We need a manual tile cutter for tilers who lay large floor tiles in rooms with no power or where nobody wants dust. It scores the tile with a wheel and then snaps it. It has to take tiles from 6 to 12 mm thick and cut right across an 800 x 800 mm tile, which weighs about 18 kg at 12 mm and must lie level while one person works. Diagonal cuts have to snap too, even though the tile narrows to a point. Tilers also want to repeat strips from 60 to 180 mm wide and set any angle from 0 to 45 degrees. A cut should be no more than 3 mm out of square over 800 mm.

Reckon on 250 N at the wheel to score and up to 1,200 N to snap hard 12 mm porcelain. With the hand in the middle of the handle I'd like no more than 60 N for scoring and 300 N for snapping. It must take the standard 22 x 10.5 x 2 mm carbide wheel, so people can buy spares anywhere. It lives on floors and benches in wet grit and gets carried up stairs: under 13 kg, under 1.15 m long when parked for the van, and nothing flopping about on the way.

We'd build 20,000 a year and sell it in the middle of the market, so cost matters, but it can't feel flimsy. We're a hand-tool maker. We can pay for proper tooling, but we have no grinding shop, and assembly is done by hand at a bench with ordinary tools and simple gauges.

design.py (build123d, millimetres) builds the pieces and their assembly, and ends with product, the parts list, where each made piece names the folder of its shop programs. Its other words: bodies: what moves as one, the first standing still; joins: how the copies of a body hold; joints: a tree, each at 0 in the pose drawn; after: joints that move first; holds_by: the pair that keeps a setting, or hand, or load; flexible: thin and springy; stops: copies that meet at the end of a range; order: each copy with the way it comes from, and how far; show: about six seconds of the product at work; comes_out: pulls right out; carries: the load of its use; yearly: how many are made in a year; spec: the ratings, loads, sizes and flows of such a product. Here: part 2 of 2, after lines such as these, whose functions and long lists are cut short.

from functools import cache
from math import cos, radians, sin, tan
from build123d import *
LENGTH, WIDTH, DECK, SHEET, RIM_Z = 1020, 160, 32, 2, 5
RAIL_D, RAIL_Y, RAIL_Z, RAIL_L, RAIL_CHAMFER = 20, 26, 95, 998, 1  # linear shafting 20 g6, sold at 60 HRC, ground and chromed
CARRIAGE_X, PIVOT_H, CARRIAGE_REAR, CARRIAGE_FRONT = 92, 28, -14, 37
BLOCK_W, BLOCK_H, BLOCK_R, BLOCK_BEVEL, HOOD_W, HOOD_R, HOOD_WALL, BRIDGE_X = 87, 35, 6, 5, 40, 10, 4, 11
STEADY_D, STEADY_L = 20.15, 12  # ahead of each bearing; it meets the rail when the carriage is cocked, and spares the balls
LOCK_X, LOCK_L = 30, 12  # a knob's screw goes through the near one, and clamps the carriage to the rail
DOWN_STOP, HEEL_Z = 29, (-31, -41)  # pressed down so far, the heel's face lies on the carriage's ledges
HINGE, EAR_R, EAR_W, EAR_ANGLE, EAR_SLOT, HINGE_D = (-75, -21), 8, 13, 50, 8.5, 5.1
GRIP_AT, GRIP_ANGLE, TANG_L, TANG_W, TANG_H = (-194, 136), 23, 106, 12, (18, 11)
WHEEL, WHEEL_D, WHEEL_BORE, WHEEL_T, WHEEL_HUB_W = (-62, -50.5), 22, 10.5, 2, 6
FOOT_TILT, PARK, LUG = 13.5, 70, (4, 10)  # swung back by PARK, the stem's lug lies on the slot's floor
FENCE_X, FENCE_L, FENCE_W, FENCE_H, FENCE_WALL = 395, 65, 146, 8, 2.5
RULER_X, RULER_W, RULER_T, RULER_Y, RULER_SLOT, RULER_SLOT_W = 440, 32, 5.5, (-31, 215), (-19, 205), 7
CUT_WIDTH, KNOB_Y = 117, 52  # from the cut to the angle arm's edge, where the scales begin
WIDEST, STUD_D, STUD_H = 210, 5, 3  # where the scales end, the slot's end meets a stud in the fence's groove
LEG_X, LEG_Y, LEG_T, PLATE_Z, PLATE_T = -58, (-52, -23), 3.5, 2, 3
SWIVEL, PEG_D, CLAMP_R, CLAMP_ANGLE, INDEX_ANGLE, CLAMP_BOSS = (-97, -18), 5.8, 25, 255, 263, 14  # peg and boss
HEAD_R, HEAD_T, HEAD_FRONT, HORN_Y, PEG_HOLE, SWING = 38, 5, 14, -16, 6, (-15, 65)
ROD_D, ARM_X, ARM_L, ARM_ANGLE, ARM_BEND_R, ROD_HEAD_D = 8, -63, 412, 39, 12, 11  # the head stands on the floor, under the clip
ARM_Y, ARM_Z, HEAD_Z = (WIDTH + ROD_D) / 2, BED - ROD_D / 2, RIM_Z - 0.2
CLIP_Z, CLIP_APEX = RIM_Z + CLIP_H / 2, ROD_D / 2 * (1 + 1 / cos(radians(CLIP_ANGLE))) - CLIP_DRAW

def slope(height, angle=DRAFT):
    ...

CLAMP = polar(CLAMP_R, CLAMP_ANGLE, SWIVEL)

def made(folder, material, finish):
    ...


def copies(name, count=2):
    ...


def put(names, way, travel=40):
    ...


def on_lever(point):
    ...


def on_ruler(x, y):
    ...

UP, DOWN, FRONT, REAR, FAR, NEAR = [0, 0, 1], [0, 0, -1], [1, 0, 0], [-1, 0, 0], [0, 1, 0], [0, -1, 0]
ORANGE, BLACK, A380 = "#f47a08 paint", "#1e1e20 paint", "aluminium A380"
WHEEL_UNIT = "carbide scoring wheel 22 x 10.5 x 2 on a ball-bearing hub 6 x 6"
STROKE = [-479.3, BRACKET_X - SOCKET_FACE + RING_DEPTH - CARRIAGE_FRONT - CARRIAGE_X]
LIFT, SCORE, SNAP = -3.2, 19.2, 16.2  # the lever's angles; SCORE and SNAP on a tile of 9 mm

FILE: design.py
RULER_TRAVEL = [CUT_WIDTH - WIDEST, CUT_WIDTH - FENCE_W / 2 - LEG_Y[1]]
KNOB_TURNS = 9.5

KNOBS = {"near knob": ("frame", [RULER_X, -KNOB_Y, DECK], KNOB_TURNS), "far knob": ("frame", [RULER_X, KNOB_Y, DECK], KNOB_TURNS),
         "angle knob": ("ruler", on_ruler(CLAMP.X, CLAMP.Y), 15.5)}  # body, place, turns until it is out

product = {
    "name": "Manual twin-rail tile cutter, 800 mm",
    "yearly": 20000,
    "pieces": {
        "Base": made("base", "steel DC01", ORANGE),
        "Stiffener": made("stiffener", "mild steel S235", ORANGE),
        "Pad": made("pad", "foam", "#262626 rubber"),  # self-adhesive EVA
        "Corner foot": made("corner_foot", "rubber EPDM", "#333333 rubber"),
        "Bracket": made("bracket", A380, BLACK),
        "Rail": made("rail", "hardened shaft steel", "chrome"),
        "Carriage": made("carriage", A380, BLACK) | {"threads": [
            {"male": False, "d": 6, "pitch": 1, "from": [LOCK_X, slope(LOCK_X - CARRIAGE_REAR, 1) - BLOCK_W / 2, 0],
             "to": [LOCK_X, -RAIL_Y - STEADY_D / 2, 0]}]},
        "Lever": made("lever", A380, BLACK),
        "Grip": made("grip", "rubber NBR", "#383838 rubber"),
        "Wheel holder": made("wheel_holder", A380, "aluminium"),
        "Breaker foot": made("breaker_foot", A380, "aluminium"),
        "Fence": made("fence", "PA6-GF30", "black plastic"),
        "Ruler": made("ruler", A380, "aluminium") | {"threads": [
            {"male": False, "d": 6, "pitch": 1, "from": [CLAMP.X, CLAMP.Y, PLATE_Z], "to": [CLAMP.X, CLAMP.Y, PLATE_Z - CLAMP_BOSS]}]},
        "Angle arm": made("angle_arm", A380, "aluminium"),
        "Knob": made("knob", "PA6-GF30", "black plastic"),
        "Support arm": made("support_arm", "cold-heading steel C10C", "chrome"),
        "Arm tip": made("arm_tip", "rubber EPDM", "black rubber"),
        "Arm clip": made("arm_clip", "stainless spring steel 301", "stainless steel") | {"flexible": True},
        "Linear bearing": {"bought": "linear ball bearing KH2030-PP 20 x 28 x 30", "material": "steel", "finish": "steel", "grams": 33},
        "Pivot sleeve": {"bought": "hardened steel spacer 8.2 x 10 x 32.5", "material": "steel", "finish": "zinc steel"},
        "Pivot washer": {"bought": "hardened flat washer 8.4 x 18 x 2, 300 HV", "material": "steel", "finish": "zinc steel"},
        "Hinge sleeve": {"bought": "steel spacer 5.2 x 8 x 7", "material": "steel", "finish": "zinc steel"},
        **{name: {"bought": f"curved spring washer DIN 137 {size}", "material": "spring steel", "finish": "zinc steel", "flexible": True}
           for name, size in (("Wave washer", "A10"), ("Hinge washer", "A8"))},
        "Wheel": {"bought": WHEEL_UNIT, "material": "tungsten carbide", "finish": "steel", "grams": 8},
        "Wheel hub": {"bought": WHEEL_UNIT, "material": "steel", "finish": "steel", "grams": 3},
        "Spring washer": {"bought": "spring lock washer DIN 127 M10", "material": "spring steel", "finish": "zinc steel"},
        **{name: {"bought": size} for name, size in {
            "Bracket washer": "ISO7089 M10", "Bracket bolt": "ISO4017 M10x25", "Bracket nut": "ISO4032 M10",
            "Pivot bolt": "ISO4017 M8x50", "Pivot nut": "ISO7040 M8", "Thrust washer": "ISO7089 M10", "Dowel": "ISO2338 5x16",
            "Axle": "ISO4017 M6x20", "Axle nut": "ISO7040 M6",
            "Hinge bolt": "ISO4017 M5x20", "Hinge nut": "ISO7040 M5",
            "Fence screw": "ISO7045 M4x10", "Fence nut": "CLINCH M4", "Ruler nut": "CLINCH M6",
            "Knob washer": "ISO7089 M6", "Knob screw": "ISO4017 M6x25", "Lock screw": "ISO4017 M6x12", "Clip screw": "ISO7045 M4x8", "Clip nut": "CLINCH M4"}.items()},
    },
    "bodies": {
        "frame": ["Base-1"],
        "carriage": ["Carriage-1", *copies("Linear bearing"), "Pivot bolt-1", "Pivot nut-1", "Pivot sleeve-1", "Pivot washer-1", "Thrust washer-1",
                     "Wave washer-1"],
        "lever": ["Lever-1", "Grip-1", "Wheel holder-1", "Dowel-1", "Wheel hub-1", "Axle-1", "Axle nut-1",
                  "Hinge sleeve-1", "Hinge washer-1", "Hinge bolt-1", "Hinge nut-1"],
        "wheel": ["Wheel-1"],
        "foot": ["Breaker foot-1"],
        "ruler": ["Ruler-1", "Knob washer-3"],
        "angle arm": ["Angle arm-1"],
        **{name: [f"Knob-{n}", f"Knob screw-{n}"] for n, name in enumerate(KNOBS, 1)},
        "near arm": ["Support arm-1", "Arm tip-1"],
        "far arm": ["Support arm-2", "Arm tip-2"],
        "carriage knob": ["Knob-4", "Lock screw-1"],
    },
    "joins": [
        ["Stiffener-1", "Base-1", "weld"],  # spot welds on both sides of the ridge
        *[[pad, "Base-1", "glue"] for pad in copies("Pad")],
        *[[foot, "Base-1", "press"] for foot in copies("Corner foot", 4)],
        # The nuts are clinched: the sheet flows into a groove round their shanks
        *[[nut, "Base-1", "press"] for nut in copies("Fence nut") + copies("Ruler nut") + copies("Clip nut", 4)],
        *[[bearing, "Carriage-1", "press"] for bearing in copies("Linear bearing")],
        ["Grip-1", "Lever-1", "press"],  # its barbs also catch in the tang
        ["Dowel-1", "Lever-1", "press"], ["Dowel-1", "Wheel holder-1", "press"],
        *[[*pair, "overmould"] for pair in zip(copies("Knob", 3), copies("Knob screw", 3))],
        ["Knob-4", "Lock screw-1", "overmould"],
        *[[*pair, "press"] for pair in zip(copies("Arm tip"), copies("Support arm"))],
    ],
    "joints": [
        {"name": "stroke", "type": "slide", "on": "frame", "moves": "carriage", "at": [CARRIAGE_X, 0, RAIL_Z], "axis": FRONT, "range": STROKE,
         "after": {"carriage knob": 180}, "holds_by": ["Lock screw-1", "Rail-1"]},
        # The last 4.5 degrees need the foot swung back; standing, with no tile under it, it meets pads and ridge first
        {"name": "lever", "type": "hinge", "on": "carriage", "moves": "lever", "at": on_lever((0, 0)), "axis": NEAR,
         "range": [LIFT, DOWN_STOP], "holds_by": ["Wave washer-1", "Lever-1"]},
        {"name": "wheel", "type": "hinge", "on": "lever", "moves": "wheel", "at": on_lever(WHEEL), "axis": FAR},
        {"name": "foot", "type": "hinge", "on": "lever", "moves": "foot", "at": on_lever(HINGE), "axis": FAR, "range": [0, PARK],
         "after": {"lever": SCORE}, "holds_by": ["Hinge washer-1", "Breaker foot-1"]},
        # Cuts of 50 to 210 mm; up to 153 the far knob stays in and clamps too
        {"name": "width", "type": "slide", "on": "frame", "moves": "ruler", "at": on_ruler(0, 0), "axis": FAR, "range": RULER_TRAVEL,
         "after": {"near knob": 180, "far knob": 360 * KNOB_TURNS}, "holds_by": ["Knob washer-1", "Ruler-1"]},
        {"name": "angle", "type": "hinge", "on": "ruler", "moves": "angle arm", "at": on_ruler(*SWIVEL), "axis": UP, "range": SWING,
         "after": {"angle knob": 180}, "holds_by": ["Knob washer-3", "Angle arm-1"]},
        *[{"name": name, "type": "screw", "on": on, "moves": name, "at": at, "axis": UP, "pitch": 1, "range": [0, 360 * turns], "comes_out": True}
          for name, (on, at, turns) in KNOBS.items()],
        {"name": "carriage knob", "type": "screw", "on": "carriage", "moves": "carriage knob",
         "at": [CARRIAGE_X + LOCK_X, -RAIL_Y - RAIL_D / 2, RAIL_Z], "axis": NEAR, "pitch": 1, "range": [0, 360 * 7], "comes_out": True},
        # The arms fold rearward; forward, the near one meets the ruler, sooner or later as that is set
        {"name": "near arm", "type": "hinge", "on": "frame", "moves": "near arm", "at": [ARM_X, -ARM_Y, CLIP_Z], "axis": DOWN,
         "range": [-26.5, 140], "holds_by": ["Arm clip-1", "Support arm-1"]},
        {"name": "far arm", "type": "hinge", "on": "frame", "moves": "far arm", "at": [ARM_X, ARM_Y, CLIP_Z], "axis": UP,
         "range": [-38.4, 140], "holds_by": ["Arm clip-2", "Support arm-2"]},
    ],
    "stops": [
        {"joint": "stroke", "at": STROKE[0], "between": ["Breaker foot-1", "Bracket-2"]},  # further back with the lever down
        {"joint": "stroke", "at": STROKE[1], "between": ["Carriage-1", "Bracket-1"]},
        {"joint": "lever", "at": LIFT, "between": ["Breaker foot-1", "Rail-1"]},
        {"joint": "lever", "at": DOWN_STOP, "between": ["Lever-1", "Carriage-1"]},
        {"joint": "foot", "at": 0, "between": ["Breaker foot-1", "Wheel holder-1"]},
        {"joint": "foot", "at": PARK, "between": ["Breaker foot-1", "Lever-1"]},
        {"joint": "width", "at": RULER_TRAVEL[0], "between": ["Ruler-1", "Fence-1"]},
        {"joint": "width", "at": RULER_TRAVEL[1], "between": ["Ruler-1", "Fence-1"]},
        *[{"joint": "angle", "at": end, "between": ["Angle arm-1", "Knob screw-3"]} for end in SWING],
    ],

    "order": [
        {"put": ["Base-1"]}, put("Stiffener-1", DOWN),
        put(copies("Fence nut") + copies("Ruler nut"), DOWN), put(["Clip nut-1", "Clip nut-2"], FAR, 10), put(["Clip nut-3", "Clip nut-4"], NEAR, 10),
        put(copies("Corner foot", 4), DOWN), put(copies("Pad"), UP),
        *[step for n, way in ((1, NEAR), (2, FAR)) for step in (
            {"group": f"arm {n}", "steps": [{"put": [f"Support arm-{n}"]}, put(f"Arm tip-{n}", DOWN)]}, put(f"@arm {n}", way),
            put(f"Arm clip-{n}", way), put([f"Clip screw-{2 * n - 1}", f"Clip screw-{2 * n}"], way, 12))],
        put("Fence-1", UP), put(copies("Fence screw"), UP),
        {"group": "foot", "steps": [{"put": ["Breaker foot-1"]}, put("Hinge sleeve-1", FAR), put("Hinge washer-1", FAR)]},
        {"group": "lever", "steps": [
            {"put": ["Lever-1"]}, put("Grip-1", [-cos(radians(GRIP_ANGLE)), 0, sin(radians(GRIP_ANGLE))], 120),
            put("Wheel holder-1", DOWN), put("Dowel-1", NEAR),
            put(["Wheel-1", "Wheel hub-1"], DOWN), put("Axle-1", NEAR), put("Axle nut-1", FAR),
            put("@foot", REAR), put("Hinge bolt-1", FAR), put("Hinge nut-1", NEAR)]},
        {"group": "head", "steps": [
            {"put": ["Carriage-1"]}, put(copies("Linear bearing"), REAR), put("@lever", REAR),
            put(["Pivot washer-1", "Thrust washer-1"], UP), put("Wave washer-1", UP), put("Pivot sleeve-1", FAR),
            put("Pivot bolt-1", NEAR, 55), put("Pivot nut-1", FAR), put(copies("Rail"), FRONT, 650),
            put("Bracket-1", FRONT), put("Bracket-2", REAR)]},
        put("@head", UP),
        *[{"put": [f"{name}-{n}"], "path": [[0, 0, lift], [way * 40, 0, 0]]}
          for name, lift in (("Bracket washer", 3), ("Spring washer", 3), ("Bracket bolt", 26)) for n, way in ((1, -1), (2, 1))],
        put(copies("Bracket nut"), DOWN),
        {"put": ["Ruler-1"], "path": [[0, 0, STUD_H + 2], [0, -200, 0]]}, put("Angle arm-1", UP), put(copies("Knob washer", 3), UP, 10),
        *[step for n in (1, 2, 3) for step in (  # each knob is moulded over its screw, not put on it
            {"group": f"knob {n}", "steps": [{"put": [f"Knob screw-{n}"]}, put(f"Knob-{n}", UP)]}, put(f"@knob {n}", UP))],
        {"group": "knob 4", "steps": [{"put": ["Lock screw-1"]}, put("Knob-4", NEAR)]}, put("@knob 4", NEAR),
    ],
    "show": [
        {"move": {"near knob": 180, "far knob": 180, "angle knob": 180, "carriage knob": 180}, "seconds": 0.4},
        {"move": {"width": 25, "angle": 45, "near arm": 30, "far arm": 30, "stroke": -460}, "seconds": 1.3},
        {"move": {"near knob": 0, "far knob": 0, "angle knob": 0, "lever": SCORE, "foot": PARK}, "seconds": 0.7},
        {"move": {"stroke": STROKE[1], "wheel": 4220}, "seconds": 1.8},
        {"move": {"lever": LIFT, "foot": 0}, "seconds": 0.5},
        {"move": {"lever": SNAP, "foot": SNAP - FOOT_TILT}, "seconds": 0.6},
        {"move": {"lever": 0, "foot": 0, "stroke": 0}, "seconds": 1},
        {"move": {"carriage knob": 0}, "seconds": 0.4},
    ],
    "carries": [{"on": copies("Pad"), "newtons": 200}],  # a tile of 800 x 800 x 12
    "spec": {"grams": 11350, "loads": [{"joint": "lever", "newtons": 300}, {"on": "Wheel-1", "newtons": 250, "way": UP},
                                       {"on": "Breaker foot-1", "newtons": 1200, "way": UP}]},
}
